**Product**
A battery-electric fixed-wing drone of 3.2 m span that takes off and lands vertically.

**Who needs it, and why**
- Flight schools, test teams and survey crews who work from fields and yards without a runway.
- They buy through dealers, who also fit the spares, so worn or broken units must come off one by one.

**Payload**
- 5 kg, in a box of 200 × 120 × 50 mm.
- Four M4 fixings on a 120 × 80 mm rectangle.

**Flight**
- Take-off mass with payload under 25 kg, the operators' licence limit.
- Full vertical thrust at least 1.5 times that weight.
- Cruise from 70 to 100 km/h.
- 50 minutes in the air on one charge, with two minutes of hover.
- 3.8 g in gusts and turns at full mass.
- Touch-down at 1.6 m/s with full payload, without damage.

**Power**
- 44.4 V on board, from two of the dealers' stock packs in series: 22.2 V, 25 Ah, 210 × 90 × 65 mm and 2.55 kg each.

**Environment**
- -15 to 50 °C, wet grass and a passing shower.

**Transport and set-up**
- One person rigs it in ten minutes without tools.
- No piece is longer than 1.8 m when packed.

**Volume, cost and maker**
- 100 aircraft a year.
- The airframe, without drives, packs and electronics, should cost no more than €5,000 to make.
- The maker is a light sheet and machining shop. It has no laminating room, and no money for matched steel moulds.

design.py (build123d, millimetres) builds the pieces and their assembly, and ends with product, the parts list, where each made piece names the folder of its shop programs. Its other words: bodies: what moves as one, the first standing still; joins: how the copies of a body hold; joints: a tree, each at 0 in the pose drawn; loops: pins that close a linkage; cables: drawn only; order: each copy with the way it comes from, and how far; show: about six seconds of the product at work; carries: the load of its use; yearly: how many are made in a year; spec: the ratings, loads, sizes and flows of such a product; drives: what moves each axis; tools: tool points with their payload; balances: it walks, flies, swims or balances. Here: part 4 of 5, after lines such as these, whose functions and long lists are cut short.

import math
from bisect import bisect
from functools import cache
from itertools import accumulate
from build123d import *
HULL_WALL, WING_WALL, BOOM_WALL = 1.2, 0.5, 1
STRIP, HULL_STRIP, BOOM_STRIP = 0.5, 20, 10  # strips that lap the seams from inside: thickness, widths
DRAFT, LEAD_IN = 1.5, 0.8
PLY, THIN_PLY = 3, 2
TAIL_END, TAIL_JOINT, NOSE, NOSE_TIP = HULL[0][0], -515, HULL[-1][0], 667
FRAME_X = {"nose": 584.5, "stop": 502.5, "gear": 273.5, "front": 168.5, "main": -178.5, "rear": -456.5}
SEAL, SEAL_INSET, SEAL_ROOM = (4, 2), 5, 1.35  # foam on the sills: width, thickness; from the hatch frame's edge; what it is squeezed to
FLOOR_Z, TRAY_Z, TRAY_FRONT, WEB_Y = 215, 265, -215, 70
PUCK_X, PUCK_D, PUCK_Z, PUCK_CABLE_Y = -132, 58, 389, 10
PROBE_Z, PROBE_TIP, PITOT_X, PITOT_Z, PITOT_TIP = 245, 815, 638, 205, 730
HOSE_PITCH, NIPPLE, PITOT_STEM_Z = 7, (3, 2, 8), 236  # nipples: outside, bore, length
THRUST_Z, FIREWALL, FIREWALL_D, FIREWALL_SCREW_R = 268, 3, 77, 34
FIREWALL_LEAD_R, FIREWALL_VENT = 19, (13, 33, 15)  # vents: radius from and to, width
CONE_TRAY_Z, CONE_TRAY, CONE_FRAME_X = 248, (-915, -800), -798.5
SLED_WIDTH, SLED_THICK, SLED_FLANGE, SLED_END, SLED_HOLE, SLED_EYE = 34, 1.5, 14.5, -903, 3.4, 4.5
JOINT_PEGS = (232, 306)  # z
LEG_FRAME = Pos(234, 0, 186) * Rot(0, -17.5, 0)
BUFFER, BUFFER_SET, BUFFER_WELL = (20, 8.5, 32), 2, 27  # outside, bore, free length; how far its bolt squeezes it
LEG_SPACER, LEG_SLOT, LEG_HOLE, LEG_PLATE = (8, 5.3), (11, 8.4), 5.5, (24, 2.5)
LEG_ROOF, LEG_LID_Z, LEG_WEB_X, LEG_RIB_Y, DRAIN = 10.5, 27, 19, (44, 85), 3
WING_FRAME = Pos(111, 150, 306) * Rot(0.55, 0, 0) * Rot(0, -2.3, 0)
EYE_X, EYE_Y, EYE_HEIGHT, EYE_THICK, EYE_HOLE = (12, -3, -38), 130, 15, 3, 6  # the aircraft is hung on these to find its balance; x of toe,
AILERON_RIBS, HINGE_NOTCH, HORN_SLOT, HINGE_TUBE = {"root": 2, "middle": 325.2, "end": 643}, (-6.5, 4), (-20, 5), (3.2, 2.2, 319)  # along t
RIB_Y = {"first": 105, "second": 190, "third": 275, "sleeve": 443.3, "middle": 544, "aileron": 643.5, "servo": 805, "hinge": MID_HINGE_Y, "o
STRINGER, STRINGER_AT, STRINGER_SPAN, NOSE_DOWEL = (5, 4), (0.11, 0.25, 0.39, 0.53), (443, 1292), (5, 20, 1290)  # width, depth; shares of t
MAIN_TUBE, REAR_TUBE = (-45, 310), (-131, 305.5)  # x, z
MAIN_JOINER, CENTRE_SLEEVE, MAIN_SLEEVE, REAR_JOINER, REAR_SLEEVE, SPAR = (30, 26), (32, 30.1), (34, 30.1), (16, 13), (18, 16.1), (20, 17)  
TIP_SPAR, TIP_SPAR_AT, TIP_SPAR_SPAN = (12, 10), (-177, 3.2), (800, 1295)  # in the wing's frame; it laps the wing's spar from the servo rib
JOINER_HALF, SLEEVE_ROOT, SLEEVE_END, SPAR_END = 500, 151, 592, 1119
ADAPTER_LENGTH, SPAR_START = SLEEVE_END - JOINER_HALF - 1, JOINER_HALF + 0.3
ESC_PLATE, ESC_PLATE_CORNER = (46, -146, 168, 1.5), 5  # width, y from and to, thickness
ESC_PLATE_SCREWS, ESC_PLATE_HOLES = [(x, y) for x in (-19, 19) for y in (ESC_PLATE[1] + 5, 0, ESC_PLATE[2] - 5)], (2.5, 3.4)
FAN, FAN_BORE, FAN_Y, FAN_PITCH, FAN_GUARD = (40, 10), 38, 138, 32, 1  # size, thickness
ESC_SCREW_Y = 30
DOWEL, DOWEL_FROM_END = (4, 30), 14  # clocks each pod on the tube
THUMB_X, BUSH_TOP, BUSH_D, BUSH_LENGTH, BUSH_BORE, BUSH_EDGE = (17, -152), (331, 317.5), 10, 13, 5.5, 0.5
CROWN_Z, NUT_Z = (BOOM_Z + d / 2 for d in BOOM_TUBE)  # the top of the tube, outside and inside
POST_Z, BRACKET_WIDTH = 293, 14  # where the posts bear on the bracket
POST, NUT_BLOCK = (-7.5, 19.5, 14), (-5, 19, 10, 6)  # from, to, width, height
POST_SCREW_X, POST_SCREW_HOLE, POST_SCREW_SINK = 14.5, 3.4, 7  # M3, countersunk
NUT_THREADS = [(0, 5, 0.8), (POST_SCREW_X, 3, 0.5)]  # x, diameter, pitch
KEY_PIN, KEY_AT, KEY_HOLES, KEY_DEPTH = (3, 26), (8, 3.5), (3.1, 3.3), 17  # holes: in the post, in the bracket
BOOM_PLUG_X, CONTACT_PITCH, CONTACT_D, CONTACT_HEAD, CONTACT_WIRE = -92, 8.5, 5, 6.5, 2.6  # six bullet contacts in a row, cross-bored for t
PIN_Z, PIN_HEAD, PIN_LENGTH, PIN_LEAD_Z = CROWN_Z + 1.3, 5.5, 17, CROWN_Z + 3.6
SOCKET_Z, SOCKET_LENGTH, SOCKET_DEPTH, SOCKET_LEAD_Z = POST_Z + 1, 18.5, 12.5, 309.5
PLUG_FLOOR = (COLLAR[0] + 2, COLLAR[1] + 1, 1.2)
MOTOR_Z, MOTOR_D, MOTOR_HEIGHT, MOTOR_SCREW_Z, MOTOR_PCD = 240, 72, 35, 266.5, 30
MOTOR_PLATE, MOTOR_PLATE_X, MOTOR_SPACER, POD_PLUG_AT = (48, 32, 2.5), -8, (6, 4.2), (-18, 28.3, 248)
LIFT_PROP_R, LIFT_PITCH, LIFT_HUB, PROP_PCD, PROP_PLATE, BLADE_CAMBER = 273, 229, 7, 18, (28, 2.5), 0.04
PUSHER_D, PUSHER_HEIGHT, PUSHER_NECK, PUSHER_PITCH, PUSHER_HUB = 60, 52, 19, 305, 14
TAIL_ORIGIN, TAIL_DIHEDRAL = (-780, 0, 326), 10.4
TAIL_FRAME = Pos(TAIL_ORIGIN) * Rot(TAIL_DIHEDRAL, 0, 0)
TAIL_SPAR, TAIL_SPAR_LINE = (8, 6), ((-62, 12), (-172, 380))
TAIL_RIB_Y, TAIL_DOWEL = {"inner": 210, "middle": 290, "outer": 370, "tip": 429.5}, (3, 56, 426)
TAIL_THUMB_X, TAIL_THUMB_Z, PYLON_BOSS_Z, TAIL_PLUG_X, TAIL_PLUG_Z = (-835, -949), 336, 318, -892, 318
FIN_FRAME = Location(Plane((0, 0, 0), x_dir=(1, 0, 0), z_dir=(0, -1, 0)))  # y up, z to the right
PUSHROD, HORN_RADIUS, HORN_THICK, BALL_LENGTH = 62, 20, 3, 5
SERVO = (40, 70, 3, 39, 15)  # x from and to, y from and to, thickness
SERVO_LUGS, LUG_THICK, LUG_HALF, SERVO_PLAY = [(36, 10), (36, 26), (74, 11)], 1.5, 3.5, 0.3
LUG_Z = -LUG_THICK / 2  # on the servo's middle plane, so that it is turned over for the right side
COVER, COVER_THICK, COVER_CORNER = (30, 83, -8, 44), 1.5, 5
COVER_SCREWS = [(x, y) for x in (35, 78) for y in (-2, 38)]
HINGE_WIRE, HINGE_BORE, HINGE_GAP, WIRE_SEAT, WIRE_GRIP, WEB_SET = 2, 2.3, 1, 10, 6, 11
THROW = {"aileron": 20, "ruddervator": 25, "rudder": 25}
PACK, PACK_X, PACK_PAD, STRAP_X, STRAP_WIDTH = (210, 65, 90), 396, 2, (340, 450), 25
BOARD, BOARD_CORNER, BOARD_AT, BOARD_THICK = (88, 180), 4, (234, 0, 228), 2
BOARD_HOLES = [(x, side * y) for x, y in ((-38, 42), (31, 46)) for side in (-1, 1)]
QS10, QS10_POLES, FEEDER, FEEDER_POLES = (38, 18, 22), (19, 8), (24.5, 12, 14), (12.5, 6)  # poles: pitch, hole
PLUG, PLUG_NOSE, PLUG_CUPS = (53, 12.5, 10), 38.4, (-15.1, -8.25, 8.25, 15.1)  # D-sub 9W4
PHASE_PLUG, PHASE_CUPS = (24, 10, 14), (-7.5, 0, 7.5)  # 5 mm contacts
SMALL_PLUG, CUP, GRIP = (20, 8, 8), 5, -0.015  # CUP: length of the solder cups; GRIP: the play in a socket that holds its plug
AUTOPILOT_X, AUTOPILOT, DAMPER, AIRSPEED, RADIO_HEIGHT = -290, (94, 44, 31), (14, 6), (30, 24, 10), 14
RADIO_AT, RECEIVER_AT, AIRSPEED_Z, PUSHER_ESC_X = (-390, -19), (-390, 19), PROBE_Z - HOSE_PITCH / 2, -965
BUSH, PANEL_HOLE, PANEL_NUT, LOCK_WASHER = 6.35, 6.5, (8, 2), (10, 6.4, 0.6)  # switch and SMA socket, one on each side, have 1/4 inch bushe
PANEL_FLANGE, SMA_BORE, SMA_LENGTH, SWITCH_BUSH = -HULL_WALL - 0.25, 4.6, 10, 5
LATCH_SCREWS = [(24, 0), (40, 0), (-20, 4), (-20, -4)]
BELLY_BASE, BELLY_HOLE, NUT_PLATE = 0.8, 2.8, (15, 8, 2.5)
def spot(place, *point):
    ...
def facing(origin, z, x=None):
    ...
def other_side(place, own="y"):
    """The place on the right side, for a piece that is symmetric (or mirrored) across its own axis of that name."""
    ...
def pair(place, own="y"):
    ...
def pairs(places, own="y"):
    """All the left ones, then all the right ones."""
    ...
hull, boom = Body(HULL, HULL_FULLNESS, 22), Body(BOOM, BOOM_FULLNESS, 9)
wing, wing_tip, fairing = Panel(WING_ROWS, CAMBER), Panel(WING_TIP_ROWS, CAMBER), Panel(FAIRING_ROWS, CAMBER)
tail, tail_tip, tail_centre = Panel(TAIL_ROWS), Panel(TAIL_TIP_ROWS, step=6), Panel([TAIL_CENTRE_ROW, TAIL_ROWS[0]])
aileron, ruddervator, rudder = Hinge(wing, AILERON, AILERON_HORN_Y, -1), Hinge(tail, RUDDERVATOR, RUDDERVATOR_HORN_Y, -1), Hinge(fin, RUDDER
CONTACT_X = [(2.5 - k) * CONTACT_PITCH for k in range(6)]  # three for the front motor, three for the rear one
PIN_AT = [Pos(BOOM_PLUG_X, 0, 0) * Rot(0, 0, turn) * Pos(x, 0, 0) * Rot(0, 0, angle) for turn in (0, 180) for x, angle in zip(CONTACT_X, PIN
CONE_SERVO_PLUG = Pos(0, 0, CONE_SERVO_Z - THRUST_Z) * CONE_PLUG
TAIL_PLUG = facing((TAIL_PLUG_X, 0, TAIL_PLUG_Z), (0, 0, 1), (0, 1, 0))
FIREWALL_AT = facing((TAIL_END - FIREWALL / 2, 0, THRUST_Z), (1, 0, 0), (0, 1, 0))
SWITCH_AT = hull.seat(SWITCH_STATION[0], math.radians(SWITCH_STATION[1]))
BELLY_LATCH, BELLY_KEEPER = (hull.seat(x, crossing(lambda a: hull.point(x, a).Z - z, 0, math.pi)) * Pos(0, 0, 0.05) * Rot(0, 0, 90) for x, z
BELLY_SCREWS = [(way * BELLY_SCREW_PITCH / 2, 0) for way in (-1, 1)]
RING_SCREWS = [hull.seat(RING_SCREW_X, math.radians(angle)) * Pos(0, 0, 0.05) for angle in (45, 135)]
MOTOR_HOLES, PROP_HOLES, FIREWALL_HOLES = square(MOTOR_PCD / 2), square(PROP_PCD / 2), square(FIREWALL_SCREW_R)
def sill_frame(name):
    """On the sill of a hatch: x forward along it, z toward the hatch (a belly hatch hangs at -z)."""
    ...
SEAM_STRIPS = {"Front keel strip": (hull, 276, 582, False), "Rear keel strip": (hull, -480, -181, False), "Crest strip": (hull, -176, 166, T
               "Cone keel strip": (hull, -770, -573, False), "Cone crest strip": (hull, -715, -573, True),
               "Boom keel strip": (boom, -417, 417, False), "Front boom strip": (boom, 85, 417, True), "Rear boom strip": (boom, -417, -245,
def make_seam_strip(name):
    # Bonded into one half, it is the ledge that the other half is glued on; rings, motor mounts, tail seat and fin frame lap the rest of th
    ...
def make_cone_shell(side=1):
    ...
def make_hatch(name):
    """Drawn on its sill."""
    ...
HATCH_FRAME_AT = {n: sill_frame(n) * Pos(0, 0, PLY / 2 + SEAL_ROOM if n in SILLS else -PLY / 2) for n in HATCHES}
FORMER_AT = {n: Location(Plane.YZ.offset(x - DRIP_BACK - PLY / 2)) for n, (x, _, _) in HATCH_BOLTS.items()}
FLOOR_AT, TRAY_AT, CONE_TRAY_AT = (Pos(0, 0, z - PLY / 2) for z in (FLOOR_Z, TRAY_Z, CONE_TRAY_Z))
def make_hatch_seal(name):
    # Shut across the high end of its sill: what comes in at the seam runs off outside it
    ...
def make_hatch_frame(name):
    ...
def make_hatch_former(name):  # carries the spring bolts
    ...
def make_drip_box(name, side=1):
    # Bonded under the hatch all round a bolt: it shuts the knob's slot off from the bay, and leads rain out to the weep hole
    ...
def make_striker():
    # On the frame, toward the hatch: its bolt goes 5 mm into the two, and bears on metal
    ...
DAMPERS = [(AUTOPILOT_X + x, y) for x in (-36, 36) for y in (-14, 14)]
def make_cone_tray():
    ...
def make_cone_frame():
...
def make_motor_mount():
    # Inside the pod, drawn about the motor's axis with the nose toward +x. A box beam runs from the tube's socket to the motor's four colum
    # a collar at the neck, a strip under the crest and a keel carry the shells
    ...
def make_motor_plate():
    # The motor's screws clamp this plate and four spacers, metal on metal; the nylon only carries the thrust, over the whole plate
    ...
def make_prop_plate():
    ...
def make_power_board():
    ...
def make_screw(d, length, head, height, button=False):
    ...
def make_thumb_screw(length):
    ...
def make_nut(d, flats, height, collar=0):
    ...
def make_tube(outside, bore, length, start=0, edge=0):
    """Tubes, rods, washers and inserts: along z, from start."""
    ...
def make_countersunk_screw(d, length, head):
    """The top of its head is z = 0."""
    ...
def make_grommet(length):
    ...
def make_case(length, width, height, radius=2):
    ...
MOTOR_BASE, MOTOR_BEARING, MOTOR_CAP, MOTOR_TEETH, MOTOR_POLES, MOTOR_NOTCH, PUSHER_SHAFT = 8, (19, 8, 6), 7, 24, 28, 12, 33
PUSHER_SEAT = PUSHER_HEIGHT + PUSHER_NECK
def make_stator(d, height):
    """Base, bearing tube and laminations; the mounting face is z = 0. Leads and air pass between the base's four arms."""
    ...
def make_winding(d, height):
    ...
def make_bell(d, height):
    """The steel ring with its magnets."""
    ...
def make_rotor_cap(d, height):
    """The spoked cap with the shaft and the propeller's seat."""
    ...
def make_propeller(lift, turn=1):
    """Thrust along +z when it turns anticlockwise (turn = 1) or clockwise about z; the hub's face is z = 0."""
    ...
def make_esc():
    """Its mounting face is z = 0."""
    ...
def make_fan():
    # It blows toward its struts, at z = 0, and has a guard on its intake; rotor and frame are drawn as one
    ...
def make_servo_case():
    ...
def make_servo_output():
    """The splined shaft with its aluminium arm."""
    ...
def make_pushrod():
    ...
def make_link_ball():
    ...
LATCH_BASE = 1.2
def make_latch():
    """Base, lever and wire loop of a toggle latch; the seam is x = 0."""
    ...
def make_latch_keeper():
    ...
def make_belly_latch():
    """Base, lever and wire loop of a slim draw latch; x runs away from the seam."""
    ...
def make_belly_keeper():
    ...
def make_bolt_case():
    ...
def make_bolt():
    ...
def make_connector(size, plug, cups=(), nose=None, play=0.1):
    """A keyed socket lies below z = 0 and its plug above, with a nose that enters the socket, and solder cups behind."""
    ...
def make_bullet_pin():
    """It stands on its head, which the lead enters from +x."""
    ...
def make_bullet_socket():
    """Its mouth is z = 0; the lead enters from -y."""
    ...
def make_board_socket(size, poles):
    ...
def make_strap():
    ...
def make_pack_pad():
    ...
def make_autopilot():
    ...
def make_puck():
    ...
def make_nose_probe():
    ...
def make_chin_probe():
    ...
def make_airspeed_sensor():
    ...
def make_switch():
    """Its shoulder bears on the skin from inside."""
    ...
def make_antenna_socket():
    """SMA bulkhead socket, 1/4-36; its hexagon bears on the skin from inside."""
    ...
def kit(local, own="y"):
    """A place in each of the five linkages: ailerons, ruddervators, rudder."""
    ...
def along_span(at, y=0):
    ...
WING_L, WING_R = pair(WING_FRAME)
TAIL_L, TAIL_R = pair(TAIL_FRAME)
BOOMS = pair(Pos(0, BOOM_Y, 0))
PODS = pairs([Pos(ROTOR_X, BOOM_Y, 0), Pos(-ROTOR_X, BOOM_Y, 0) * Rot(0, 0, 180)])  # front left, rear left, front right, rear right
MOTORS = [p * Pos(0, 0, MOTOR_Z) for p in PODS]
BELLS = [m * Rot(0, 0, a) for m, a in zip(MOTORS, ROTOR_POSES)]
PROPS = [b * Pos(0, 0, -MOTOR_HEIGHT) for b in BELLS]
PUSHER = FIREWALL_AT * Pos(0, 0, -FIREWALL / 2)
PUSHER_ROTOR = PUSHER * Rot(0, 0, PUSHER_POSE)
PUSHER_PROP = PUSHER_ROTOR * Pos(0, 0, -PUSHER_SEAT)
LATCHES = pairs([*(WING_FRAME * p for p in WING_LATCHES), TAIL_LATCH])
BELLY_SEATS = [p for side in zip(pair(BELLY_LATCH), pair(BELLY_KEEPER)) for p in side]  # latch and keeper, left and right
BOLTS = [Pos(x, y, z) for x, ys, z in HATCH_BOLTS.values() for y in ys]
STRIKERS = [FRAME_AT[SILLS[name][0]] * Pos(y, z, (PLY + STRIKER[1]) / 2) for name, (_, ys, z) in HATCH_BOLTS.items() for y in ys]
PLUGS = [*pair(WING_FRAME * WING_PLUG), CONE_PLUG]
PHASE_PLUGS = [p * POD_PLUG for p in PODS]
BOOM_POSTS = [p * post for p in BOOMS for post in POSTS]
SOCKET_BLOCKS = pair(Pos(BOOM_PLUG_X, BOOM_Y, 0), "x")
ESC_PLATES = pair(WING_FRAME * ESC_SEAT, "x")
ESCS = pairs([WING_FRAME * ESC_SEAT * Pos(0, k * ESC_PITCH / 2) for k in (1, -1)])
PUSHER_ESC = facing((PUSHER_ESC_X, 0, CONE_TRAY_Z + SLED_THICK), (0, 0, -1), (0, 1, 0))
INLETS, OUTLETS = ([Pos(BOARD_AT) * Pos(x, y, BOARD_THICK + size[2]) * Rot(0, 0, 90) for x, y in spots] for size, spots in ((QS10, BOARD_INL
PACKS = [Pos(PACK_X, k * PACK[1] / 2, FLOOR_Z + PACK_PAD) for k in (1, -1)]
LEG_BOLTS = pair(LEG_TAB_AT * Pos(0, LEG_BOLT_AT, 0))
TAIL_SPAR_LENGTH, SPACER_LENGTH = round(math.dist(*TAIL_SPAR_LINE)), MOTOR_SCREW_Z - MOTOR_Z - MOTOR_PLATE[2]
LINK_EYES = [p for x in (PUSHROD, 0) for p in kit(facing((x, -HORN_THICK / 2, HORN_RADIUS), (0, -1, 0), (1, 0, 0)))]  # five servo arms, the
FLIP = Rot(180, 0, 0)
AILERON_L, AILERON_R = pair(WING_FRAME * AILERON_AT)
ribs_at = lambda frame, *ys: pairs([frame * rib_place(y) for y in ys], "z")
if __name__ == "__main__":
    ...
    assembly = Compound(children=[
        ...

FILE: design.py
        Location() * make_leg_block(),  # Leg block-1
        WING_L * make_stub_rib(1),  # Stub rib left-1
        WING_R * make_stub_rib(-1),  # Stub rib right-1
        *[p * make_eye() for p in pair(rib_place(EYE_Y), "z")],  # Balancing eye
        Location() * make_puck_seat(),  # Antenna seat-1
        Location() * make_antenna_pad("front"),  # Front antenna pad-1
        Location() * make_antenna_pad("rear"),  # Rear antenna pad-1
        along_span(MAIN_TUBE, 2 - SLEEVE_ROOT) * make_tube(*CENTRE_SLEEVE, 2 * SLEEVE_ROOT - 4),  # Main centre sleeve-1
        along_span(REAR_TUBE, 2 - SLEEVE_ROOT) * make_tube(*REAR_SLEEVE, 2 * SLEEVE_ROOT - 4),  # Rear centre sleeve-1
        along_span(MAIN_TUBE, -JOINER_HALF) * make_tube(*MAIN_JOINER, 2 * JOINER_HALF, edge=LEAD_IN),  # Main joiner-1
        along_span(REAR_TUBE, -SLEEVE_END) * make_tube(*REAR_JOINER, 2 * SLEEVE_END, edge=LEAD_IN),  # Rear joiner-1
        LEG_FRAME * make_leg(1),  # Leg left-1
        LEG_FRAME * make_leg(-1),  # Leg right-1
        *[p * make_tube(*BUFFER, BUFFER_FOOT) for p in LEG_BOLTS],  # Leg buffer
        *[p * make_tube(*LEG_SPACER, LEG_ROOF - BUFFER_FOOT, BUFFER_FOOT) for p in LEG_BOLTS],  # Leg spacer
        *[p * Pos(0, 0, z) * make_leg_plate() for p in LEG_BOLTS for z in (LEG_ROOF + LEG_PLATE[1] / 2, BUFFER_FOOT - LEG_PLATE[1] / 2)],  # Leg plate
        *[p * Pos(0, 0, LEG_ROOF + LEG_PLATE[1]) * make_nut(5, 8, 4.7, 1.5) for p in LEG_BOLTS],  # Leg nut
        *[p * Pos(0, 0, BUFFER_FOOT - LEG_PLATE[1]) * FLIP * make_screw(5, 55, 8.5, 5) for p in LEG_BOLTS],  # Leg screw
        sill_frame("front") * make_hatch("front"),  # Front hatch-1
        sill_frame("rear") * make_hatch("rear"),  # Rear hatch-1
        sill_frame("belly") * make_hatch("belly"),  # Belly hatch-1
        HATCH_FRAME_AT["front"] * make_hatch_frame("front"),  # Front hatch frame-1
        HATCH_FRAME_AT["rear"] * make_hatch_frame("rear"),  # Rear hatch frame-1
        HATCH_FRAME_AT["belly"] * make_hatch_frame("belly"),  # Belly hatch frame-1
        FORMER_AT["front"] * make_hatch_former("front"),  # Front hatch former-1
        FORMER_AT["rear"] * make_hatch_former("rear"),  # Rear hatch former-1
        Location() * make_drip_box("front", 1),  # Front drip box left-1
        Location() * make_drip_box("front", -1),  # Front drip box right-1
        Location() * make_drip_box("rear"),  # Rear drip box-1
        sill_frame("front") * Pos(0, 0, SEAL[1] / 2) * make_hatch_seal("front"),  # Front hatch seal-1
        sill_frame("rear") * Pos(0, 0, SEAL[1] / 2) * make_hatch_seal("rear"),  # Rear hatch seal-1
        *[p * make_bolt_case() for p in BOLTS],  # Hatch bolt case
        *[p * make_bolt() for p in BOLTS],  # Hatch bolt
        *[p * make_striker() for p in STRIKERS],  # Bolt striker
        *[p * make_latch() for p in LATCHES],  # Toggle latch
        *[p * make_latch_keeper() for p in LATCHES],  # Latch keeper
        *[p * Pos(x, y, LATCH_BASE) * make_screw(2.9, 9.5, 5.5, 2.4, True) for p in LATCHES for x, y in LATCH_SCREWS],  # Latch screw
        *[p * make_belly_latch() for p in pair(BELLY_LATCH)],  # Belly latch
        *[p * make_belly_keeper() for p in pair(BELLY_KEEPER)],  # Belly keeper
        *[p * Pos(0, 0, -HULL_WALL - 0.3 - NUT_PLATE[2] / 2) * make_nut_plate() for p in BELLY_SEATS],  # Nut plate
        *[p * Pos(x, y, BELLY_BASE) * make_screw(2.5, 6, 4.7, 1.3, True) for p in BELLY_SEATS for x, y in BELLY_SCREWS],  # Belly latch screw
        # tail cone, fin and pusher
        Location() * make_cone_shell(1),  # Cone shell left-1
        Location() * make_cone_shell(-1),  # Cone shell right-1
        Location() * make_seam_strip("Cone keel strip"),  # Cone keel strip-1
        Location() * make_seam_strip("Cone crest strip"),  # Cone crest strip-1
        Location() * make_joint_ring(-1),  # Cone ring-1
        *[facing((TAIL_JOINT - 14, 0, z), (1, 0, 0)) * make_tube(8, 0, 30, edge=LEAD_IN) for z in JOINT_PEGS],  # Joint peg
        Location(Plane.YZ.offset(CONE_FRAME_X)) * make_cone_frame(),  # Cone frame-1
        CONE_TRAY_AT * make_cone_tray(),  # Cone tray-1
        Location() * make_motor_ring(),  # Motor ring-1
        *[p * Pos(0, 0, 0.12) * make_screw(2.2, 6.5, 4.2, 1.8, True) for p in pairs(RING_SCREWS)],  # Ring screw
        FIREWALL_AT * make_firewall(),  # Firewall-1
        FIREWALL_AT * Pos(0, FIREWALL_LEAD_R, FIREWALL / 2) * make_grommet(FIREWALL),  # Firewall grommet-1
        Pos(TAIL_END, 0, CONE_TRAY_Z) * make_controller_sled(),  # Controller sled-1
        *[FIREWALL_AT * Pos(x, y, FIREWALL / 2) * FLIP * make_tube(4, 3, 5, -5) for x, y in FIREWALL_HOLES],  # Firewall insert
        *[FIREWALL_AT * Pos(x, y, -FIREWALL / 2) * FLIP * make_screw(3, 8, 5.7, 1.65, True) for x, y in FIREWALL_HOLES],  # Firewall screw
        Location() * make_tail_seat(),  # Tail seat-1
        *[Pos(x, 0, PYLON_BOSS_Z) * make_tube(6, 5, 8, -8) for x in TAIL_THUMB_X],  # Pylon insert
        FIN_FRAME * make_fin_frame(),  # Fin frame-1
        FIN_FRAME * make_rudder(),  # Rudder-1
        FIN_FRAME * wire_place(rudder) * make_hinge_wire(rudder),  # Rudder wire-1
        PUSHER * make_stator(PUSHER_D, PUSHER_HEIGHT),  # Pusher stator-1
        PUSHER * make_winding(PUSHER_D, PUSHER_HEIGHT),  # Pusher winding-1
        *[PUSHER * Pos(0, 0, z) * make_tube(*MOTOR_BEARING) for z in (-9, 6 - PUSHER_HEIGHT)],  # Pusher bearing
        PUSHER_ROTOR * make_bell(PUSHER_D, PUSHER_HEIGHT),  # Pusher bell-1
        PUSHER_ROTOR * make_rotor_cap(PUSHER_D, PUSHER_HEIGHT),  # Pusher rotor-1
        *[PUSHER * Pos(x, y, FIREWALL + SLED_THICK * (y < 0)) * make_screw(4, 10, 7, 4) for x, y in MOTOR_HOLES],  # Pusher screw
        PUSHER_PROP * make_propeller(False),  # Pusher propeller-1
        PUSHER_PROP * Pos(0, 0, -PUSHER_HUB) * FLIP * make_tube(16, 8.4, 1.6),  # Pusher washer-1
        PUSHER_PROP * Pos(0, 0, -PUSHER_HUB - 1.6) * FLIP * make_nut(8, 13, 6.8, 2.4),  # Pusher nut-1
        # V-tail
        Location() * make_tail_centre(),  # Tail centre-1
        *[p * make_tube(*TAIL_SPAR, TAIL_SPAR_LENGTH, edge=0.3) for p in pair(TAIL_SPAR_AT)],  # Tail spar
        *[p * make_hinge_web(ruddervator) for p in pair(TAIL_FRAME * web_place(ruddervator), "z")],  # Tail web
        *[p * make_tail_rib("inner") for p in ribs_at(TAIL_FRAME, TAIL_RIB_Y["inner"])],  # Tail inner rib
        *[p * make_tail_rib("middle") for p in ribs_at(TAIL_FRAME, TAIL_RIB_Y["middle"])],  # Tail middle rib
        *[p * make_tail_rib("outer") for p in ribs_at(TAIL_FRAME, TAIL_RIB_Y["outer"])],  # Tail outer rib
        *[p * make_tail_rib("tip") for p in ribs_at(TAIL_FRAME, TAIL_RIB_Y["tip"])],  # Tail tip rib
        *[p * make_dowel(tail, TAIL_DOWEL) for p in pair(TAIL_FRAME * dowel_place(tail, TAIL_DOWEL))],  # Tail dowel
        Pos(TAIL_ORIGIN) * make_tail_skin(1),  # Tail upper skin-1
        Pos(TAIL_ORIGIN) * make_tail_skin(-1),  # Tail lower skin-1
        TAIL_L * make_servo_bay(ruddervator, 1),  # Tail servo bay left-1
        TAIL_R * make_servo_bay(ruddervator, -1),  # Tail servo bay right-1
        TAIL_L * make_ruddervator(1),  # Ruddervator left-1
        TAIL_R * make_ruddervator(-1),  # Ruddervator right-1
        *[p * make_hinge_wire(ruddervator) for p in pair(TAIL_FRAME * wire_place(ruddervator))],  # Ruddervator wire
        *[Pos(x, 0, TAIL_THUMB_Z) * make_thumb_screw(25) for x in TAIL_THUMB_X],  # Tail thumb screw
        # wings
        WING_L * make_wing_skin(1, 1),  # Wing upper skin left-1
        WING_R * make_wing_skin(1, -1),  # Wing upper skin right-1
        WING_L * make_wing_skin(-1, 1),  # Wing lower skin left-1
        WING_R * make_wing_skin(-1, -1),  # Wing lower skin right-1
        WING_L * make_root_rib(1),  # Root rib left-1
        WING_R * make_root_rib(-1),  # Root rib right-1
        *[p * make_wing_rib("first") for p in ribs_at(WING_FRAME, RIB_Y["first"])],  # First rib
        *[p * make_wing_rib("second") for p in ribs_at(WING_FRAME, RIB_Y["second"])],  # Second rib
        *[p * make_wing_rib("third") for p in ribs_at(WING_FRAME, RIB_Y["third"])],  # Third rib
        *[p * make_wing_rib("sleeve") for p in ribs_at(WING_FRAME, RIB_Y["sleeve"])],  # Sleeve rib
        *[p * make_wing_rib("middle") for p in ribs_at(WING_FRAME, RIB_Y["middle"])],  # Middle rib
        *[p * make_wing_rib("aileron") for p in ribs_at(WING_FRAME, RIB_Y["aileron"])],  # Aileron rib
        *[p * make_wing_rib("servo") for p in ribs_at(WING_FRAME, RIB_Y["servo"])],  # Servo rib
        *[p * make_wing_rib("hinge") for p in ribs_at(WING_FRAME, RIB_Y["hinge"])],  # Hinge rib
        *[p * make_wing_rib("outer") for p in ribs_at(WING_FRAME, RIB_Y["outer"])],  # Outer rib
        *[p * make_wing_rib("tip") for p in ribs_at(WING_FRAME, RIB_Y["tip"])],  # Tip rib
        *[p * make_stringer() for p in pairs([WING_FRAME * stringer_place(share) for share in STRINGER_AT], "x")],  # Stringer
        *[p * make_dowel(wing, NOSE_DOWEL) for p in pair(WING_FRAME * dowel_place(wing, NOSE_DOWEL))],  # Wing dowel
        *[p * make_hinge_web(aileron) for p in pair(WING_FRAME * web_place(aileron), "z")],  # Aileron web
        *[p * make_tube(*MAIN_SLEEVE, SLEEVE_END - SLEEVE_ROOT) for p in pair(along_span(MAIN_TUBE, SLEEVE_ROOT))],  # Main sleeve
        *[p * make_tube(*REAR_SLEEVE, SLEEVE_END - SLEEVE_ROOT) for p in pair(along_span(REAR_TUBE, SLEEVE_ROOT))],  # Rear sleeve
        *[p * make_spar_adapter() for p in pair(along_span(MAIN_TUBE, SPAR_START))],  # Spar adapter
        *[p * make_tube(*SPAR, SPAR_END - JOINER_HALF - 1, edge=LEAD_IN) for p in pair(along_span(MAIN_TUBE, SPAR_START))],  # Wing spar
        *[p * make_tube(*TIP_SPAR, TIP_SPAR_SPAN[1] - TIP_SPAR_SPAN[0], edge=0.3) for p in pair(WING_FRAME * along_span(TIP_SPAR_AT, TIP_SPAR_SPAN[0]))],  # Tip spar
        BOOMS[0] * make_boom_bracket(1),  # Boom bracket left-1
        BOOMS[1] * make_boom_bracket(-1),  # Boom bracket right-1
        *[p * make_socket_block() for p in SOCKET_BLOCKS],  # Socket block
        *[p * Pos(x, 0, top - BUSH_LENGTH) * make_screw_bush() for p in BOOMS for x, top in zip(THUMB_X, BUSH_TOP)],  # Screw bush
        AILERON_L * make_aileron_skin(1, 1),  # Aileron upper skin left-1
        AILERON_R * make_aileron_skin(1, -1),  # Aileron upper skin right-1
        AILERON_L * make_aileron_skin(-1, 1),  # Aileron lower skin left-1
        AILERON_R * make_aileron_skin(-1, -1),  # Aileron lower skin right-1
        *[p * make_aileron_rib("root") for p in ribs_at(WING_FRAME * AILERON_AT, AILERON_RIBS["root"])],  # Aileron root rib
        *[p * make_aileron_rib("middle") for p in ribs_at(WING_FRAME * AILERON_AT, 2 * AILERON_NOTCH - AILERON_RIBS["middle"], AILERON_RIBS["middle"])],  # Aileron middle rib
        *[p * make_aileron_rib("end") for p in ribs_at(WING_FRAME * AILERON_AT, AILERON_RIBS["end"])],  # Aileron end rib
        *[p * make_aileron_horn() for p in ribs_at(WING_FRAME * AILERON_AT, aileron.horn)],  # Aileron horn
        *[p * make_tube(*HINGE_TUBE) for p in pairs([WING_FRAME * AILERON_AT * along_span((0, 0), y) for y in (HINGE_GAP, AILERON_NOTCH + HINGE_NOTCH[1] / 2)])],  # Hinge tube
        *[p * make_hinge_wire(aileron) for p in pair(WING_FRAME * wire_place(aileron))],  # Aileron wire
        WING_L * make_servo_bay(aileron, 1),  # Wing servo bay left-1

        WING_R * make_servo_bay(aileron, -1),  # Wing servo bay right-1
        WING_L * make_esc_bay(1),  # Controller bay left-1
        WING_R * make_esc_bay(-1),  # Controller bay right-1
        *[p * make_esc_plate() for p in ESC_PLATES],  # Cooling plate
        *[p * Pos(x, y, ESC_PLATE[3]) * make_screw(2.2, 6.5, 4.2, 1.8, True) for p in ESC_PLATES for x, y in ESC_PLATE_SCREWS],  # Plate screw
        *[p * Pos(0, FAN_Y, ESC_PLATE[3]) * make_fan() for p in ESC_PLATES],  # Cooling fan
        *[p * Pos(x, y, ESC_PLATE[3] + FAN[1] + FAN_GUARD) * make_screw(3, 18, 5.7, 1.65, True) for p in ESC_PLATES for x, y in FAN_SCREWS],  # Fan screw
        *[p * Pos(x, y) * FLIP * make_nut(3, 5.5, 2.4, 1.6) for p in ESC_PLATES for x, y in FAN_SCREWS],  # Fan nut
        # linkages
        *[p * make_servo_case() for p in kit(Location(), "z")],  # Servo case
        *[p * make_servo_output() for p in kit(Pos(PUSHROD, 0, 0), "x")],  # Servo output
        *[p * make_screw(2.2, 6.5, 4.2, 1.8, True) for ps in zip(*(kit(Pos(x, y, LUG_Z + LUG_THICK)) for x, y in SERVO_LUGS)) for p in ps],  # Servo screw
        *[p * make_servo_cover() for p in kit(Pos(0, 0, SERVO[4] / 2 + COVER_THICK / 2), "z")],  # Servo cover
        *[p * make_screw(2.2, 6.5, 4.2, 1.8, True) for ps in zip(*(kit(Pos(x, y, SERVO[4] / 2 + COVER_THICK)) for x, y in COVER_SCREWS)) for p in ps],  # Cover screw
        *[p * make_pushrod() for p in kit(Pos(0, -HORN_THICK / 2 - BALL_LENGTH / 2, HORN_RADIUS))],  # Pushrod
        *[p * make_link_ball() for p in LINK_EYES],  # Link ball
        *[p * Pos(0, 0, BALL_LENGTH) * make_screw(2, 12, 3.8, 2) for p in LINK_EYES],  # Link screw
        *[p * Pos(0, 0, -HORN_THICK) * FLIP * make_nut(2, 4, 1.6, 0.6) for p in LINK_EYES],  # Link nut
        # booms and lift drives
        *[p * make_boom_tube() for p in BOOMS],  # Boom tube
        *[p * make_boom_saddle() for p in BOOMS],  # Boom saddle
        *[p * make_boom_shell(1) for p in BOOMS],  # Boom shell left
        *[p * make_boom_shell(-1) for p in BOOMS],  # Boom shell right
        *[p * make_seam_strip("Boom keel strip") for p in BOOMS],  # Boom keel strip
        *[p * make_seam_strip("Front boom strip") for p in BOOMS],  # Front boom strip
        *[p * make_seam_strip("Rear boom strip") for p in BOOMS],  # Rear boom strip
        *[p * make_boom_post() for p in BOOM_POSTS],  # Boom post
        *[p * make_nut_block() for p in BOOM_POSTS],  # Nut block
        *[p * Pos(POST_SCREW_X, 0, POST_Z - (POST_SCREW_SINK - 6.72) / 2) * make_countersunk_screw(3, 20, 6.72) for p in BOOM_POSTS],  # Post screw
        *[p * Pos(x, y, CROWN_Z - 0.2) * make_tube(KEY_PIN[0], 0, KEY_PIN[1], edge=0.3) for p, side in zip(BOOMS, (1, -1)) for x, y in key_spots(side)],  # Key pin
        *[p * Pos(BOOM_PLUG_X, 0, PIN_Z) * make_plug_floor() for p in BOOMS],  # Plug floor
        *[p * Pos(THUMB_X[0], 0, BUSH_TOP[0]) * make_thumb_screw(60) for p in BOOMS],  # Front thumb screw
        *[p * Pos(THUMB_X[1], 0, BUSH_TOP[1]) * make_thumb_screw(45) for p in BOOMS],  # Rear thumb screw
        *[p * make_motor_mount() for p in PODS],  # Motor mount
        *[p * TO_POD * DOWEL_AT * Pos(0, 0, -DOWEL[1] / 2) * make_tube(DOWEL[0], 0, DOWEL[1], edge=0.5) for p in PODS],  # Pod dowel
        *[p * Pos(0, 0, MOTOR_PLATE[2] / 2) * make_motor_plate() for p in MOTORS],  # Motor plate
        *[p * Pos(x, y, MOTOR_PLATE[2]) * make_tube(*MOTOR_SPACER, SPACER_LENGTH) for p in MOTORS for x, y in MOTOR_HOLES],  # Motor spacer
        *[p * make_stator(MOTOR_D, MOTOR_HEIGHT) for p in MOTORS],  # Lift stator
        *[p * make_winding(MOTOR_D, MOTOR_HEIGHT) for p in MOTORS],  # Lift winding
        *[p * Pos(0, 0, z) * make_tube(*MOTOR_BEARING) for p in MOTORS for z in (-9, 6 - MOTOR_HEIGHT)],  # Lift bearing
        *[p * make_bell(MOTOR_D, MOTOR_HEIGHT) for p in BELLS],  # Lift bell
        *[p * make_rotor_cap(MOTOR_D, MOTOR_HEIGHT) for p in BELLS],  # Lift rotor
        *[p * Pos(x, y, MOTOR_SCREW_Z) * make_screw(4, 35, 7.6, 2.2, True) for p in PODS for x, y in MOTOR_HOLES],  # Motor screw
        *[p * make_propeller(True, -1) for p in (PROPS[0], PROPS[3])],  # Clockwise propeller
        *[p * make_propeller(True, 1) for p in (PROPS[1], PROPS[2])],  # Anticlockwise propeller
        *[p * Pos(0, 0, -LIFT_HUB - PROP_PLATE[1] / 2) * make_prop_plate() for p in PROPS],  # Propeller plate
        *[p * Pos(x, y, -LIFT_HUB - PROP_PLATE[1]) * FLIP * make_screw(3, 14, 5.7, 1.65, True) for p in PROPS for x, y in PROP_HOLES],  # Propeller screw
        # electrics
        *[p * make_esc() for p in ESCS],  # Lift controller
        PUSHER_ESC * make_esc(),  # Pusher controller-1
        *[p * Pos(0, y, z) * make_screw(3, 8, 5.7, 1.65, True) for p, z in [*((e, ESC_PLATE[3]) for e in ESCS), (PUSHER_ESC, SLED_THICK)] for y in (-ESC_SCREW_Y, ESC_SCREW_Y)],  # Controller screw
        *[p * make_connector(PLUG, False, PLUG_CUPS, PLUG_NOSE) for p in PLUGS],  # Power socket
        *[p * make_connector(PLUG, True, PLUG_CUPS, PLUG_NOSE) for p in PLUGS],  # Power plug
        *[p * Pos(x, 0, SOCKET_Z) * make_bullet_socket() for p, side in zip(SOCKET_BLOCKS, (1, -1)) for x in CONTACT_X[::side]],  # Boom socket
        *[p * pin * Pos(0, 0, PIN_Z) * make_bullet_pin() for p in BOOMS for pin in PIN_AT[:3] + PIN_AT[:2:-1]],  # Boom pin
        *[p * make_connector(PHASE_PLUG, False, PHASE_CUPS, play=GRIP) for p in PHASE_PLUGS],  # Phase socket
        *[p * make_connector(PHASE_PLUG, True, PHASE_CUPS) for p in PHASE_PLUGS],  # Phase plug
        *[p * make_connector(SMALL_PLUG, False) for p in (TAIL_PLUG, CONE_SERVO_PLUG)],  # Servo socket
        *[p * make_connector(SMALL_PLUG, True) for p in (TAIL_PLUG, CONE_SERVO_PLUG)],  # Servo plug
        Pos(BOARD_AT) * make_power_board(),  # Power board-1
        *[Pos(BOARD_AT) * Pos(x, y) * make_tube(4, 3, 5, -5) for x, y in BOARD_HOLES],  # Board insert
        *[Pos(BOARD_AT) * Pos(x, y, BOARD_THICK) * make_screw(3, 6, 5.7, 1.65, True) for x, y in BOARD_HOLES],  # Board screw
        *[p * make_board_socket(QS10, QS10_POLES) for p in INLETS],  # Battery socket
        *[p * make_connector(QS10, True) for p in INLETS],  # Battery plug
        *[p * make_board_socket(FEEDER, FEEDER_POLES) for p in OUTLETS],  # Feeder socket
        *[p * make_connector(FEEDER, True) for p in OUTLETS],  # Feeder plug
        Pos(PACK_X, 0, FLOOR_Z + PACK_PAD / 2) * make_pack_pad(),  # Battery pad-1
        *[p * make_case(*PACK, 5) for p in PACKS],  # Battery pack
        *[Pos(x, 0, FLOOR_Z + (PACK[2] + PACK_PAD - PLY) / 2) * make_strap() for x in STRAP_X],  # Battery strap
        *[Pos(x, y, TRAY_Z) * make_tube(DAMPER[0], 0, DAMPER[1]) for x, y in DAMPERS],  # Damping pad
        Pos(AUTOPILOT_X, 0, TRAY_Z + DAMPER[1]) * make_autopilot(),  # Autopilot-1
        Pos(*RADIO_AT, TRAY_Z) * make_case(56, 28, RADIO_HEIGHT),  # Telemetry radio-1
        Pos(*RECEIVER_AT, TRAY_Z) * make_case(50, 28, RADIO_HEIGHT),  # Receiver-1
        SWITCH_AT * make_switch(),  # Arming switch-1
        other_side(SWITCH_AT) * make_antenna_socket(),  # Antenna socket-1
        *[p * make_tube(*LOCK_WASHER, 0.05) for p in pair(SWITCH_AT)],  # Lock washer
        SWITCH_AT * Pos(0, 0, LOCK_WASHER[2] + 0.05) * make_nut(BUSH, *PANEL_NUT),  # Switch nut-1
        other_side(SWITCH_AT) * Pos(0, 0, LOCK_WASHER[2] + 0.05) * make_nut(BUSH, *PANEL_NUT),  # Antenna nut-1
        Pos(PUCK_X, 0, PUCK_Z) * make_puck(),  # Satellite antenna-1
        facing((FRAME_X["nose"] - PLY / 2, 0, AIRSPEED_Z), (-1, 0, 0), (0, 1, 0)) * make_airspeed_sensor(),  # Airspeed sensor-1
        Pos(NOSE_TIP, 0, PROBE_Z) * make_nose_probe(),  # Nose probe-1
        Pos(PITOT_X, 0, PITOT_Z) * make_chin_probe(),  # Chin probe-1
        facing((PITOT_X - 3, 0, PROBE_Z - HOSE_PITCH), (-1, 0, 0)) * make_tube(*NIPPLE[:2], NIPPLE[2] + 5),  # Pitot nipple-1
    ])


# ================================================================ the product
def made(name, material, finish):
    return {name: {"folder": name.lower().replace(" ", "_").replace("-", "_"), "material": material, "finish": finish}}


def each(names, material, finish, sides=("",)):
    return {k: v for name in names for side in sides for k, v in made(name + side, material, finish).items()}


def unit(name, finish, grams, material="steel", **more):
    return {"bought": name, "finish": finish, "material": material, "grams": grams, **more}


def carbon(size, length, plies=""):
    grams = round(math.pi / 4 * (size[0] ** 2 - size[1] ** 2) * length * 0.00155)
    return unit(f"carbon fibre tube {size[0]} x {size[1]} x {length:.0f}{plies}", "black plastic", grams, "carbon fibre")


def strip(name):
    body, x0, x1, _ = SEAM_STRIPS[name]
    width = HULL_STRIP if body is hull else BOOM_STRIP
    return unit(f"glass-epoxy strip {STRIP} x {width} x {x1 - x0}", "#c8c890 plastic", round(STRIP * width * (x1 - x0) * 0.00185, 1), "FR4")


def tapped(d, pitch, holes, z0, z1):
    return [{"male": False, "d": d, "pitch": pitch, "from": [x, y, z0], "to": [x, y, z1]} for x, y in holes]


def bush(pitch, z0, z1):
    return [{"male": True, "d": BUSH, "pitch": pitch, "from": [0, 0, z0], "to": [0, 0, z1]}]


def thumb(length):
    return unit(f"knurled thumb screw M5x{length}, stainless, with locking patch", "stainless steel", 8 + length // 7, "stainless steel 304",
                threads=[{"male": True, "d": 5, "pitch": 0.8, "from": [0, 0, 0], "to": [0, 0, -length]}])


WHITE, HANDS = "white paint", (" left", " right")
LIFT_MOTOR, PUSHER_MOTOR = "brushless outrunner motor 6215, 180 rpm/V, 44 V 2400 W", "brushless outrunner motor 5025, 200 rpm/V, 44 V 2500 W, 3000 W for 60 s"
SERVO_NAME, LINK_NAME = "digital wing servo 7.4 V 2 A, 2 N m, steel gears 300:1, potentiometer, three lugs, 3-pole socket", "pushrod M2 x 62 with two ball links"
LATCH_NAME, BOLT_NAME = "stainless toggle latch 70 x 22, 1000 N, with safety catch and keeper", "spring hatch latch, 3 mm bolt"
DRAW_LATCH = "blackened stainless draw latch 45 x 12, 200 N, past centre, with keeper"
WING_RIBS, TAIL_RIBS = [f"{name.capitalize()} rib" for name in RIB_Y], [f"Tail {name} rib" for name in TAIL_RIB_Y]
ESC_THREADS = tapped(3, 0.5, [(0, -ESC_SCREW_Y), (0, ESC_SCREW_Y)], 0, -8)
pieces = {
    **each(["Fuselage shell", "Cone shell", "Boom shell", "Wing upper skin", "Wing lower skin", "Aileron upper skin", "Aileron lower skin"], "PC", WHITE, HANDS),
    **each(["Front hatch", "Rear hatch", "Belly hatch", "Tail upper skin", "Tail lower skin"], "PC", WHITE),
    **each(["Nose frame", "Battery frame", "Gear frame", "Front frame", "Main frame", "Rear frame", "Front sill", "Rear sill", "Payload plate", "Wing web", "Battery floor",
            "Avionics tray", "Front hatch frame", "Rear hatch frame", "Belly hatch frame", "Front hatch former", "Rear hatch former", "Cone frame", "Cone tray",
            *WING_RIBS, *TAIL_RIBS, "Aileron middle rib", "Aileron web", "Tail web"], "plywood", "plywood"),
    **each(["Aileron root rib", "Aileron end rib"], "plywood", WHITE),
    **each(["Stringer", "Wing dowel", "Tail dowel"], "spruce", "spruce"),
    **each(["Nose plug", "Leg block", "Antenna seat", "Front antenna pad", "Rear antenna pad", "Rudder"], "PA12", WHITE),
    **each(["Ruddervator"], "PA12", WHITE, HANDS),
    **each(["Fuselage ring", "Cone ring", "Motor ring", "Tail seat", "Tail centre", "Fin frame", "Motor mount", "Boom saddle", "Socket block", "Rear drip box"], "PA12", "white plastic"),
    **each(["Stub rib", "Root rib", "Wing servo bay", "Tail servo bay", "Controller bay", "Front drip box"], "PA12", "white plastic", HANDS),
    **each(["Leg"], "aluminium 7075-T6", WHITE, HANDS),
    **each(["Balancing eye", "Aileron horn"], "aluminium 6061-T6", WHITE),
    **each(["Boom tube", "Boom post", "Spar adapter", "Screw bush", "Cooling plate", "Firewall", "Leg plate", "Motor plate", "Bolt striker", "Nut plate"], "aluminium 6061-T6", "aluminium"),
    **each(["Boom bracket"], "aluminium 6061-T6", "aluminium", HANDS),
    **made("Nut block", "steel C45", "zinc steel"),
    **made("Controller sled", "aluminium 5052-H32", "aluminium"),
    **made("Propeller plate", "aluminium 6061-T6", "black anodised aluminium"),
    **each(["Aileron wire", "Ruddervator wire", "Rudder wire"], "stainless steel 304", "stainless steel"),
    **made("Servo cover", "acetal (POM)", "black plastic"),
    **each(["Battery pad", "Front hatch seal", "Rear hatch seal"], "foam", "black foam"),
    **made("Power board", "FR4", "green"),
    **{name: strip(name) for name in SEAM_STRIPS},
    "Main centre sleeve": carbon(CENTRE_SLEEVE, 2 * SLEEVE_ROOT - 4), "Rear centre sleeve": carbon(REAR_SLEEVE, 2 * SLEEVE_ROOT - 4),
    "Main joiner": carbon(MAIN_JOINER, 2 * JOINER_HALF), "Rear joiner": carbon(REAR_JOINER, 2 * SLEEVE_END),
    "Main sleeve": carbon(MAIN_SLEEVE, SLEEVE_END - SLEEVE_ROOT, ", roll-wrapped with half the plies at 45 degrees"), "Rear sleeve": carbon(REAR_SLEEVE, SLEEVE_END - SLEEVE_ROOT),
    "Wing spar": carbon(SPAR, SPAR_END - JOINER_HALF - 1), "Tip spar": carbon(TIP_SPAR, TIP_SPAR_SPAN[1] - TIP_SPAR_SPAN[0]),
    "Tail spar": carbon(TAIL_SPAR, TAIL_SPAR_LENGTH), "Hinge tube": unit("nylon guide tube {} x {} x {}".format(*HINGE_TUBE), "white plastic", 1.5, "PA6"),
    "Lift stator": unit(LIFT_MOTOR, "dark grey paint", 150, threads=tapped(4, 0.7, MOTOR_HOLES, 0, -MOTOR_BASE)), "Lift winding": unit(LIFT_MOTOR, "copper", 85, "copper"),
    "Lift bearing": unit(LIFT_MOTOR, "steel", 7), "Lift bell": unit(LIFT_MOTOR, "black paint", 100),
    "Lift rotor": unit(LIFT_MOTOR, "aluminium", 40, "aluminium", threads=tapped(3, 0.5, PROP_HOLES, -MOTOR_HEIGHT, 5.5 - MOTOR_HEIGHT)),
    "Pusher stator": unit(PUSHER_MOTOR, "dark grey paint", 170, threads=tapped(4, 0.7, MOTOR_HOLES, 0, -MOTOR_BASE)), "Pusher winding": unit(PUSHER_MOTOR, "copper", 100, "copper"),
    "Pusher bearing": unit(PUSHER_MOTOR, "steel", 7), "Pusher bell": unit(PUSHER_MOTOR, "black paint", 125),
    "Pusher rotor": unit(PUSHER_MOTOR, "black paint", 55,
                         threads=[{"male": True, "d": 8, "pitch": 1.25, "from": [0, 0, -PUSHER_SEAT - 12], "to": [0, 0, -PUSHER_SEAT - PUSHER_SHAFT]}]),
    "Clockwise propeller": unit("carbon propeller 21.5 x 9 inch, clockwise", "#4a4a50 plastic", 55, "carbon fibre"),
    "Anticlockwise propeller": unit("carbon propeller 21.5 x 9 inch, anticlockwise", "#4a4a50 plastic", 55, "carbon fibre"),
    "Pusher propeller": unit("carbon pusher propeller 18 x 12 inch", "black plastic", 70, "carbon fibre"),
    "Lift controller": unit("speed controller (ESC) 12S 80 A, sensorless, potted to IP55, with brake, current limit, bullet sockets and 12 V fan outlet",
                            "black anodised aluminium", 105, "aluminium", threads=ESC_THREADS),
    "Pusher controller": unit("speed controller (ESC) 12S 100 A, sensorless, with brake, current limit set to 65 A, and bullet sockets",
                              "black anodised aluminium", 115, "aluminium", threads=ESC_THREADS),
    "Servo case": unit(SERVO_NAME, "#8c1f1f paint", 34, "aluminium"),
    "Servo output": unit(SERVO_NAME, "black anodised aluminium", 4, "aluminium"),
    "Pushrod": unit(LINK_NAME, "blackened steel", 3), "Link ball": unit(LINK_NAME, "brass", 0.5, "brass"),
    "Toggle latch": unit(LATCH_NAME, "stainless steel", 14, "stainless steel 304"), "Latch keeper": unit(LATCH_NAME, "stainless steel", 4, "stainless steel 304"),
    "Belly latch": unit(DRAW_LATCH, "blackened steel", 4, "stainless steel 304"), "Belly keeper": unit(DRAW_LATCH, "blackened steel", 1, "stainless steel 304"),
    "Hatch bolt case": unit(BOLT_NAME, "black plastic", 3, "PA6"), "Hatch bolt": unit(BOLT_NAME, "stainless steel", 3, "stainless steel 304"),
    "Front thumb screw": thumb(60), "Rear thumb screw": thumb(45), "Tail thumb screw": thumb(25),
    "Leg buffer": unit("polyurethane spring 20 x 8.5 x 32, 90 Shore A, 200 N/mm, 9.6 mm of stroke", "#d9b020 rubber", 10, "rubber"),
    "Leg spacer": unit(f"aluminium spacer {LEG_SPACER[0]} x {LEG_SPACER[1]} x {LEG_ROOF - BUFFER_FOOT:.0f}", "aluminium", 3.3, "aluminium"),
    "Cooling fan": unit("fan 40 x 10, 12 V 1.5 W, 17 m3/h, 70 Pa, IP55, with finger guard", "black plastic", 17, "PBT-GF30 V0"),
    "Payload nut": unit("flanged nut M4 for bonding, 15 x 4", "zinc steel", 2, threads=tapped(4, 0.7, [(0, 0)], 1.2, -PLY)),
    "Firewall grommet": unit("cable bushing for a 13 mm hole, 3 long", "black plastic", 0.2, "PA6"),
    "Motor spacer": unit(f"aluminium spacer {MOTOR_SPACER[0]} x {MOTOR_SPACER[1]} x {SPACER_LENGTH:.0f}, black", "black anodised aluminium", 0.9, "aluminium"),
    "Power socket": unit("D-sub 9W4 socket, four 60 A contacts and five 5 A contacts", "black plastic", 20, "PBT-GF30 V0"),
    "Power plug": unit("D-sub 9W4 plug, four 60 A contacts and five 5 A contacts", "#d9a520 plastic", 20, "PBT-GF30 V0"),
    "Phase socket": unit("keyed socket, 3 poles, 5 mm contacts, 60 A, 120 A peak", "#e8b818 plastic", 8, "PA6"),
    "Phase plug": unit("keyed plug, 3 poles, 5 mm contacts, 60 A, 120 A peak", "#e8b818 plastic", 8, "PA6"),
    "Boom socket": unit("gold-plated bullet socket 5 mm, side entry, 60 A, 120 A peak", "brass", 2.8, "brass"),
    "Boom pin": unit("gold-plated low-profile bullet plug 5 mm, side entry, 60 A, 120 A peak", "brass", 3.5, "brass"),
    "Plug floor": unit("glass-epoxy strip {2} x {1} x {0}".format(*PLUG_FLOOR), "#c8c890 plastic", 1.2, "FR4"),
    "Servo socket": unit("panel socket, 6 poles, 5 A", "black plastic", 2, "PBT-GF30 V0"), "Servo plug": unit("panel plug, 6 poles, 5 A", "#2e8b57 plastic", 2, "PBT-GF30 V0"),
    "Feeder socket": unit("keyed board socket, 2 poles, 6 mm contacts, 90 A, 150 A peak", "#e8b818 plastic", 10, "PA6"),
    "Feeder plug": unit("keyed plug, 2 poles, 6 mm contacts, 90 A, 150 A peak", "#e8b818 plastic", 10, "PA6"),
    "Battery socket": unit("QS10 board socket, 180 A, 300 A peak", "black plastic", 25, "PA6"), "Battery plug": unit("QS10-S anti-spark plug, 180 A, 300 A peak", "black plastic", 25, "PA6"),
    "Battery pack": unit("lithium polymer battery pack 6S 22.2 V 25 Ah 10C, 20C for 10 s, with balance lead, protection and thermistor", "#2b2f3a plastic", 2550, "lithium cells"),
    "Battery strap": unit("hook-and-loop strap 25 x 600", "black fabric", 14, "fabric"),
    "Damping pad": unit("self-adhesive damping pad 14 x 6", "grey rubber", 1, "silicone"),
    "Autopilot": unit("autopilot 5 V 3 W with IMU, barometer, buzzer and carrier board", "#e2661c plastic", 75, "aluminium"),
    "Telemetry radio": unit("telemetry radio 900 MHz 5 V 1 W with antenna", "black plastic", 30, "ABS"),
    "Receiver": unit("radio control receiver 2.4 GHz 5 V 0.5 W", "dark grey plastic", 16, "ABS"),
    "Satellite antenna": unit("GNSS receiver with compass, 5 V 0.5 W, 58 x 14", "#2a3040 plastic", 33, "ABS"),
    "Arming switch": unit("arming push button 3.3 V, sealed, panel type with 1/4-40 bush", "black plastic", 3, "brass", threads=bush(0.635, PANEL_FLANGE, SWITCH_BUSH)),
    "Switch nut": unit("panel nut 1/4-40, 8 across flats", "steel", 0.4, "brass", threads=tapped(BUSH, 0.635, [(0, 0)], 0, PANEL_NUT[1])),
    "Antenna socket": unit("SMA bulkhead socket 1/4-36, gold plated, sealed, on a coaxial lead", "brass", 4, "brass", threads=bush(0.706, PANEL_FLANGE, SMA_LENGTH)),
    "Antenna nut": unit("SMA nut 1/4-36, 8 across flats", "brass", 0.4, "brass", threads=tapped(BUSH, 0.706, [(0, 0)], 0, PANEL_NUT[1])),
    "Lock washer": unit("toothed lock washer for a 1/4 inch bush, 10 x 0.6", "stainless steel", 0.2, "stainless steel 304"),
    "Airspeed sensor": unit("differential pressure sensor 5 V 0.1 W, I2C", "black plastic", 8, "ABS"),
    "Nose probe": unit("static pressure probe 185 mm", "aluminium", 18, "aluminium"), "Chin probe": unit("pitot probe 120 mm on a stand-off", "aluminium", 14, "aluminium"),
    "Pitot nipple": unit("brass tube 3 x 2 x 13", "brass", 0.4, "brass"),
    **{name: {"bought": size} for name, size in {
        "Joint peg": "ISO2338 8x30", "Pod dowel": "ISO2338 4x30", "Pylon insert": "INSERT M5x8", "Firewall insert": "INSERT M3x5", "Board insert": "INSERT M3x5",
        "Leg screw": "ISO4762 M5x55", "Leg nut": "ISO7040 M5", "Pusher screw": "ISO4762 M4x10", "Link screw": "ISO4762 M2x12", "Link nut": "ISO10511 M2",
        "Firewall screw": "ISO7380 M3x8", "Controller screw": "ISO7380 M3x8", "Board screw": "ISO7380 M3x6", "Propeller screw": "ISO7380 M3x14",
        "Latch screw": "TAPPING 2.9x9.5", "Plate screw": "TAPPING 2.2x6.5", "Cover screw": "TAPPING 2.2x6.5", "Servo screw": "TAPPING 2.2x6.5", "Ring screw": "TAPPING 2.2x6.5",
        "Pusher washer": "ISO7089 M8", "Pusher nut": "ISO7040 M8", "Post screw": "ISO10642 M3x20", "Key pin": "ISO2338 3x26", "Fan screw": "ISO7380 M3x18", "Fan nut": "ISO10511 M3"}.items()},
    "Motor screw": {"bought": "ISO7380 M4x35", "finish": "blackened steel"}, "Belly latch screw": {"bought": "ISO7380 M2.5x6", "finish": "blackened steel"},
}
pieces["Nut block"]["threads"] = [thread for x, d, pitch in NUT_THREADS for thread in tapped(d, pitch, [(x, 0)], NUT_Z, NUT_Z - NUT_BLOCK[3])]
pieces["Nut plate"]["threads"] = tapped(2.5, 0.45, BELLY_SCREWS, NUT_PLATE[2] / 2, -NUT_PLATE[2] / 2)

SIDES = [(1, 1, "left"), (2, -1, "right")]  # number of the copy, sign of y, name
ROTORS = ["front left rotor", "rear left rotor", "front right rotor", "rear right rotor"]
PROPELLERS = ["Clockwise propeller-1", "Anticlockwise propeller-1", "Anticlockwise propeller-2", "Clockwise propeller-2"]
AILERON_FRAMES = [[f"Aileron root rib-{n}", f"Aileron horn-{n}", f"Aileron middle rib-{2 * n - 1}", f"Aileron middle rib-{2 * n}", f"Aileron end rib-{n}"] for n in (1, 2)]
SURFACES = {**{f"{s} aileron": [f"Aileron upper skin {s}-1", f"Aileron lower skin {s}-1", *AILERON_FRAMES[n - 1], f"Hinge tube-{2 * n - 1}", f"Hinge tube-{2 * n}"] for n, _, s in SIDES},
            "left ruddervator": ["Ruddervator left-1"], "right ruddervator": ["Ruddervator right-1"], "rudder": ["Rudder-1"]}
LINKAGES, EYE = kit(Location(), "x"), ("Link ball", "Link screw", "Link nut")


def copies(name, count, batch=1):
    """The copies of a batch: copies("Motor screw", 4, 2) are numbers 5 to 8."""
    return [f"{name}-{count * (batch - 1) + k}" for k in range(1, count + 1)]


def numbers(vector):
    return [round(v, 5) for v in Vector(vector)]


def way(place, x, y, z):
    return numbers(spot(place, x, y, z) - place.position)


bodies = {"frame": []}
joints, loops, drives = [], [], []
for k, name in enumerate(ROTORS, 1):
    bodies[name] = [f"Lift rotor-{k}", f"Lift bell-{k}", PROPELLERS[k - 1], f"Propeller plate-{k}", *copies("Propeller screw", 4, k)]
    joints.append({"name": name, "type": "hinge", "on": "frame", "moves": name, "at": numbers(spot(MOTORS[k - 1], 0, 0, -MOTOR_HEIGHT / 2)), "axis": [0, 0, 1]})
    drives.append({"joint": name, "by": [f"Lift stator-{k}", f"Lift rotor-{k}"], "rated": 1.8, "peak": 3.5, "speed": 6500 * 6})
bodies["pusher"] = ["Pusher rotor-1", "Pusher bell-1", "Pusher propeller-1", "Pusher washer-1", "Pusher nut-1"]
joints.append({"name": "pusher", "type": "hinge", "on": "frame", "moves": "pusher", "at": numbers(spot(PUSHER, 0, 0, -PUSHER_HEIGHT / 2)), "axis": [1, 0, 0]})
drives.append({"joint": "pusher", "by": ["Pusher stator-1", "Pusher rotor-1"], "rated": 2, "peak": 3, "speed": 8000 * 6})
for k, (name, parts) in enumerate(SURFACES.items(), 1):
    at, throw = lambda x, y, z: numbers(spot(kit(Pos(x, y, z))[k - 1], 0, 0, 0)), THROW[name.split()[-1]]
    axis, eye = way(LINKAGES[k - 1], 0, 1, 0), -HORN_THICK / 2 - BALL_LENGTH / 2
    bodies |= {name: [*parts, *(f"{part}-{k + 5}" for part in EYE)], f"{name} servo": [f"Servo output-{k}", *(f"{part}-{k}" for part in EYE)], f"{name} pushrod": [f"Pushrod-{k}"]}
    joints += [{"name": f"{name} servo", "type": "hinge", "on": "frame", "moves": f"{name} servo", "at": at(PUSHROD, SERVO[2] + 4, 0), "axis": axis, "range": [-throw, throw]},
               {"name": f"{name} pushrod", "type": "hinge", "on": f"{name} servo", "moves": f"{name} pushrod", "at": at(PUSHROD, eye, HORN_RADIUS), "axis": axis},
               {"name": name, "type": "hinge", "on": "frame", "moves": name, "at": at(0, 0, 0), "axis": axis}]
    loops.append({"between": [f"{name} pushrod", name], "at": at(0, eye, HORN_RADIUS), "axis": axis})
    drives.append({"joint": f"{name} servo", "by": [f"Servo case-{k}", f"Servo output-{k}"], "rated": 1, "peak": 2, "speed": 400})

joins = []


def join(how, first, *others):
    joins.extend([first, other, how] for other in others)


# Glue is structural adhesive (free of solvent on the polycarbonate), unless a comment names another. Screws into metal go in with threadlocker.
# Sleeves, bushes, pegs, plugs and hatch bolts are bonded while mated with their partners, so that the bond line takes up the tolerances.
# Wings and tail cone are held by toggle latches, the belly hatch by draw latches, and all come off by hand; each latch stands shut, as one unit with its keeper
FRAMES = ["Nose frame-1", "Battery frame-1", "Gear frame-1", "Front frame-1", "Main frame-1", "Rear frame-1"]
DECKS = ["Payload plate-1", "Battery floor-1", "Avionics tray-1", "Front sill-1", "Rear sill-1"]
HULL_STRIPS, CONE_STRIPS = ["Front keel strip-1", "Rear keel strip-1", "Crest strip-1"], ["Cone keel strip-1", "Cone crest strip-1"]
DRIP_BOXES = ["Front drip box left-1", "Front drip box right-1", "Rear drip box-1"]
BOOM_STRIPS = ["Boom keel strip", "Front boom strip", "Rear boom strip"]

for n, _, s in SIDES:
    ribs, tail_ribs, flap_ribs = [f"{name}-{n}" for name in WING_RIBS], [f"{name}-{n}" for name in TAIL_RIBS], AILERON_FRAMES[n - 1]
    join("glue", f"Fuselage shell {s}-1", *FRAMES, *DECKS, *HULL_STRIPS, "Fuselage ring-1", "Nose plug-1", "Leg block-1", f"Stub rib {s}-1", f"Nut plate-{2 * n}",
         "Antenna seat-1", "Front antenna pad-1", "Rear antenna pad-1")
    join("glue", f"Wing web-{n}", "Payload plate-1", "Front frame-1", "Main frame-1", "Main centre sleeve-1", "Rear centre sleeve-1")
    join("glue", f"Stub rib {s}-1", "Main centre sleeve-1", "Rear centre sleeve-1", f"Power socket-{n}", f"Balancing eye-{n}")
    join("glue", "Belly hatch-1", f"Nut plate-{2 * n - 1}")
    join("glue", f"Cone shell {s}-1", "Cone ring-1", "Cone frame-1", "Cone tray-1", "Motor ring-1", "Tail seat-1", "Fin frame-1", *CONE_STRIPS)
    for face in ("upper", "lower"):
        join("glue", f"Wing {face} skin {s}-1", f"Root rib {s}-1", *ribs, f"Wing dowel-{n}", f"Boom bracket {s}-1", f"Aileron web-{n}")
        join("glue", f"Aileron {face} skin {s}-1", *flap_ribs)
        join("glue", f"Tail {face} skin-1", *tail_ribs, f"Tail dowel-{n}", f"Tail web-{n}")
    join("glue", f"Wing upper skin {s}-1", *copies("Stringer", len(STRINGER_AT), n))
    join("glue", f"Wing lower skin {s}-1", f"Wing upper skin {s}-1", f"Wing servo bay {s}-1", f"Controller bay {s}-1")
    join("glue", f"Aileron lower skin {s}-1", f"Aileron upper skin {s}-1")
    join("glue", "Tail lower skin-1", f"Tail servo bay {s}-1")
    join("glue", f"Main sleeve-{n}", f"Root rib {s}-1", *ribs[:3], f"Boom bracket {s}-1", f"Spar adapter-{n}")
    join("glue", f"Rear sleeve-{n}", f"Root rib {s}-1", *ribs[:3], f"Boom bracket {s}-1")
    join("glue", f"Wing spar-{n}", f"Spar adapter-{n}", *ribs[3:8])
    join("glue", f"Tip spar-{n}", *ribs[6:])
    join("glue", f"Boom bracket {s}-1", *copies("Screw bush", 2, n), f"Socket block-{n}")
    join("glue", f"Socket block-{n}", *copies("Boom socket", 6, n))  # silicone
    join("glue", f"Root rib {s}-1", f"Power plug-{n}")
    join("glue", f"Hinge tube-{2 * n - 1}", *flap_ribs[:3])
    join("glue", f"Hinge tube-{2 * n}", *flap_ribs[3:])
    join("glue", f"Aileron wire-{n}", ribs[-1])  # a dab of silicone, which pliers overcome
    join("glue", f"Tail spar-{n}", "Tail centre-1", *tail_ribs[:3])
    join("glue", f"Ruddervator wire-{n}", tail_ribs[-1])  # silicone
    join("glue", f"Boom tube-{n}", f"Boom saddle-{n}", *copies("Boom post", 2, n), *copies("Motor mount", 2, n))
    join("glue", f"Boom shell left-{n}", f"Boom shell right-{n}")
    join("glue", f"Boom saddle-{n}", f"Plug floor-{n}", *copies("Boom post", 2, n))  # the floor is also bedded in adhesive on the tube
    join("glue", f"Boom saddle-{n}", *copies("Boom pin", 6, n))  # silicone, which lets each pin find its socket
    for half in HANDS:
        join("glue", f"Boom shell{half}-{n}", f"Boom saddle-{n}", *copies("Motor mount", 2, n), *(f"{name}-{n}" for name in BOOM_STRIPS))
    join("tie", f"Battery strap-{n}", *copies("Battery pack", 2))  # pulled tight and closed by hook and loop
for k in range(1, 5):
    join("glue", f"Motor mount-{k}", f"Pod dowel-{k}", f"Motor plate-{k}", *copies("Motor spacer", 4, k), f"Phase socket-{k}")
    join("glue", f"Boom post-{k}", f"Key pin-{k}")
join("glue", "Leg block-1", "Front frame-1", "Gear frame-1")
join("glue", "Battery floor-1", "Gear frame-1", "Battery frame-1", "Battery pad-1")
join("glue", "Avionics tray-1", "Main frame-1", "Rear frame-1")
join("glue", "Front sill-1", "Front frame-1", "Nose frame-1")
join("glue", "Rear sill-1", "Main frame-1", "Rear frame-1")
join("glue", "Cone tray-1", "Cone frame-1")
join("glue", "Tail centre-1", "Tail upper skin-1", "Tail lower skin-1")
join("glue", "Tail upper skin-1", "Tail lower skin-1")
join("glue", "Fuselage shell left-1", "Fuselage shell right-1")
join("glue", "Cone shell left-1", "Cone shell right-1")
join("glue", "Payload plate-1", *copies("Payload nut", 4))
join("glue", "Firewall-1", "Firewall grommet-1")
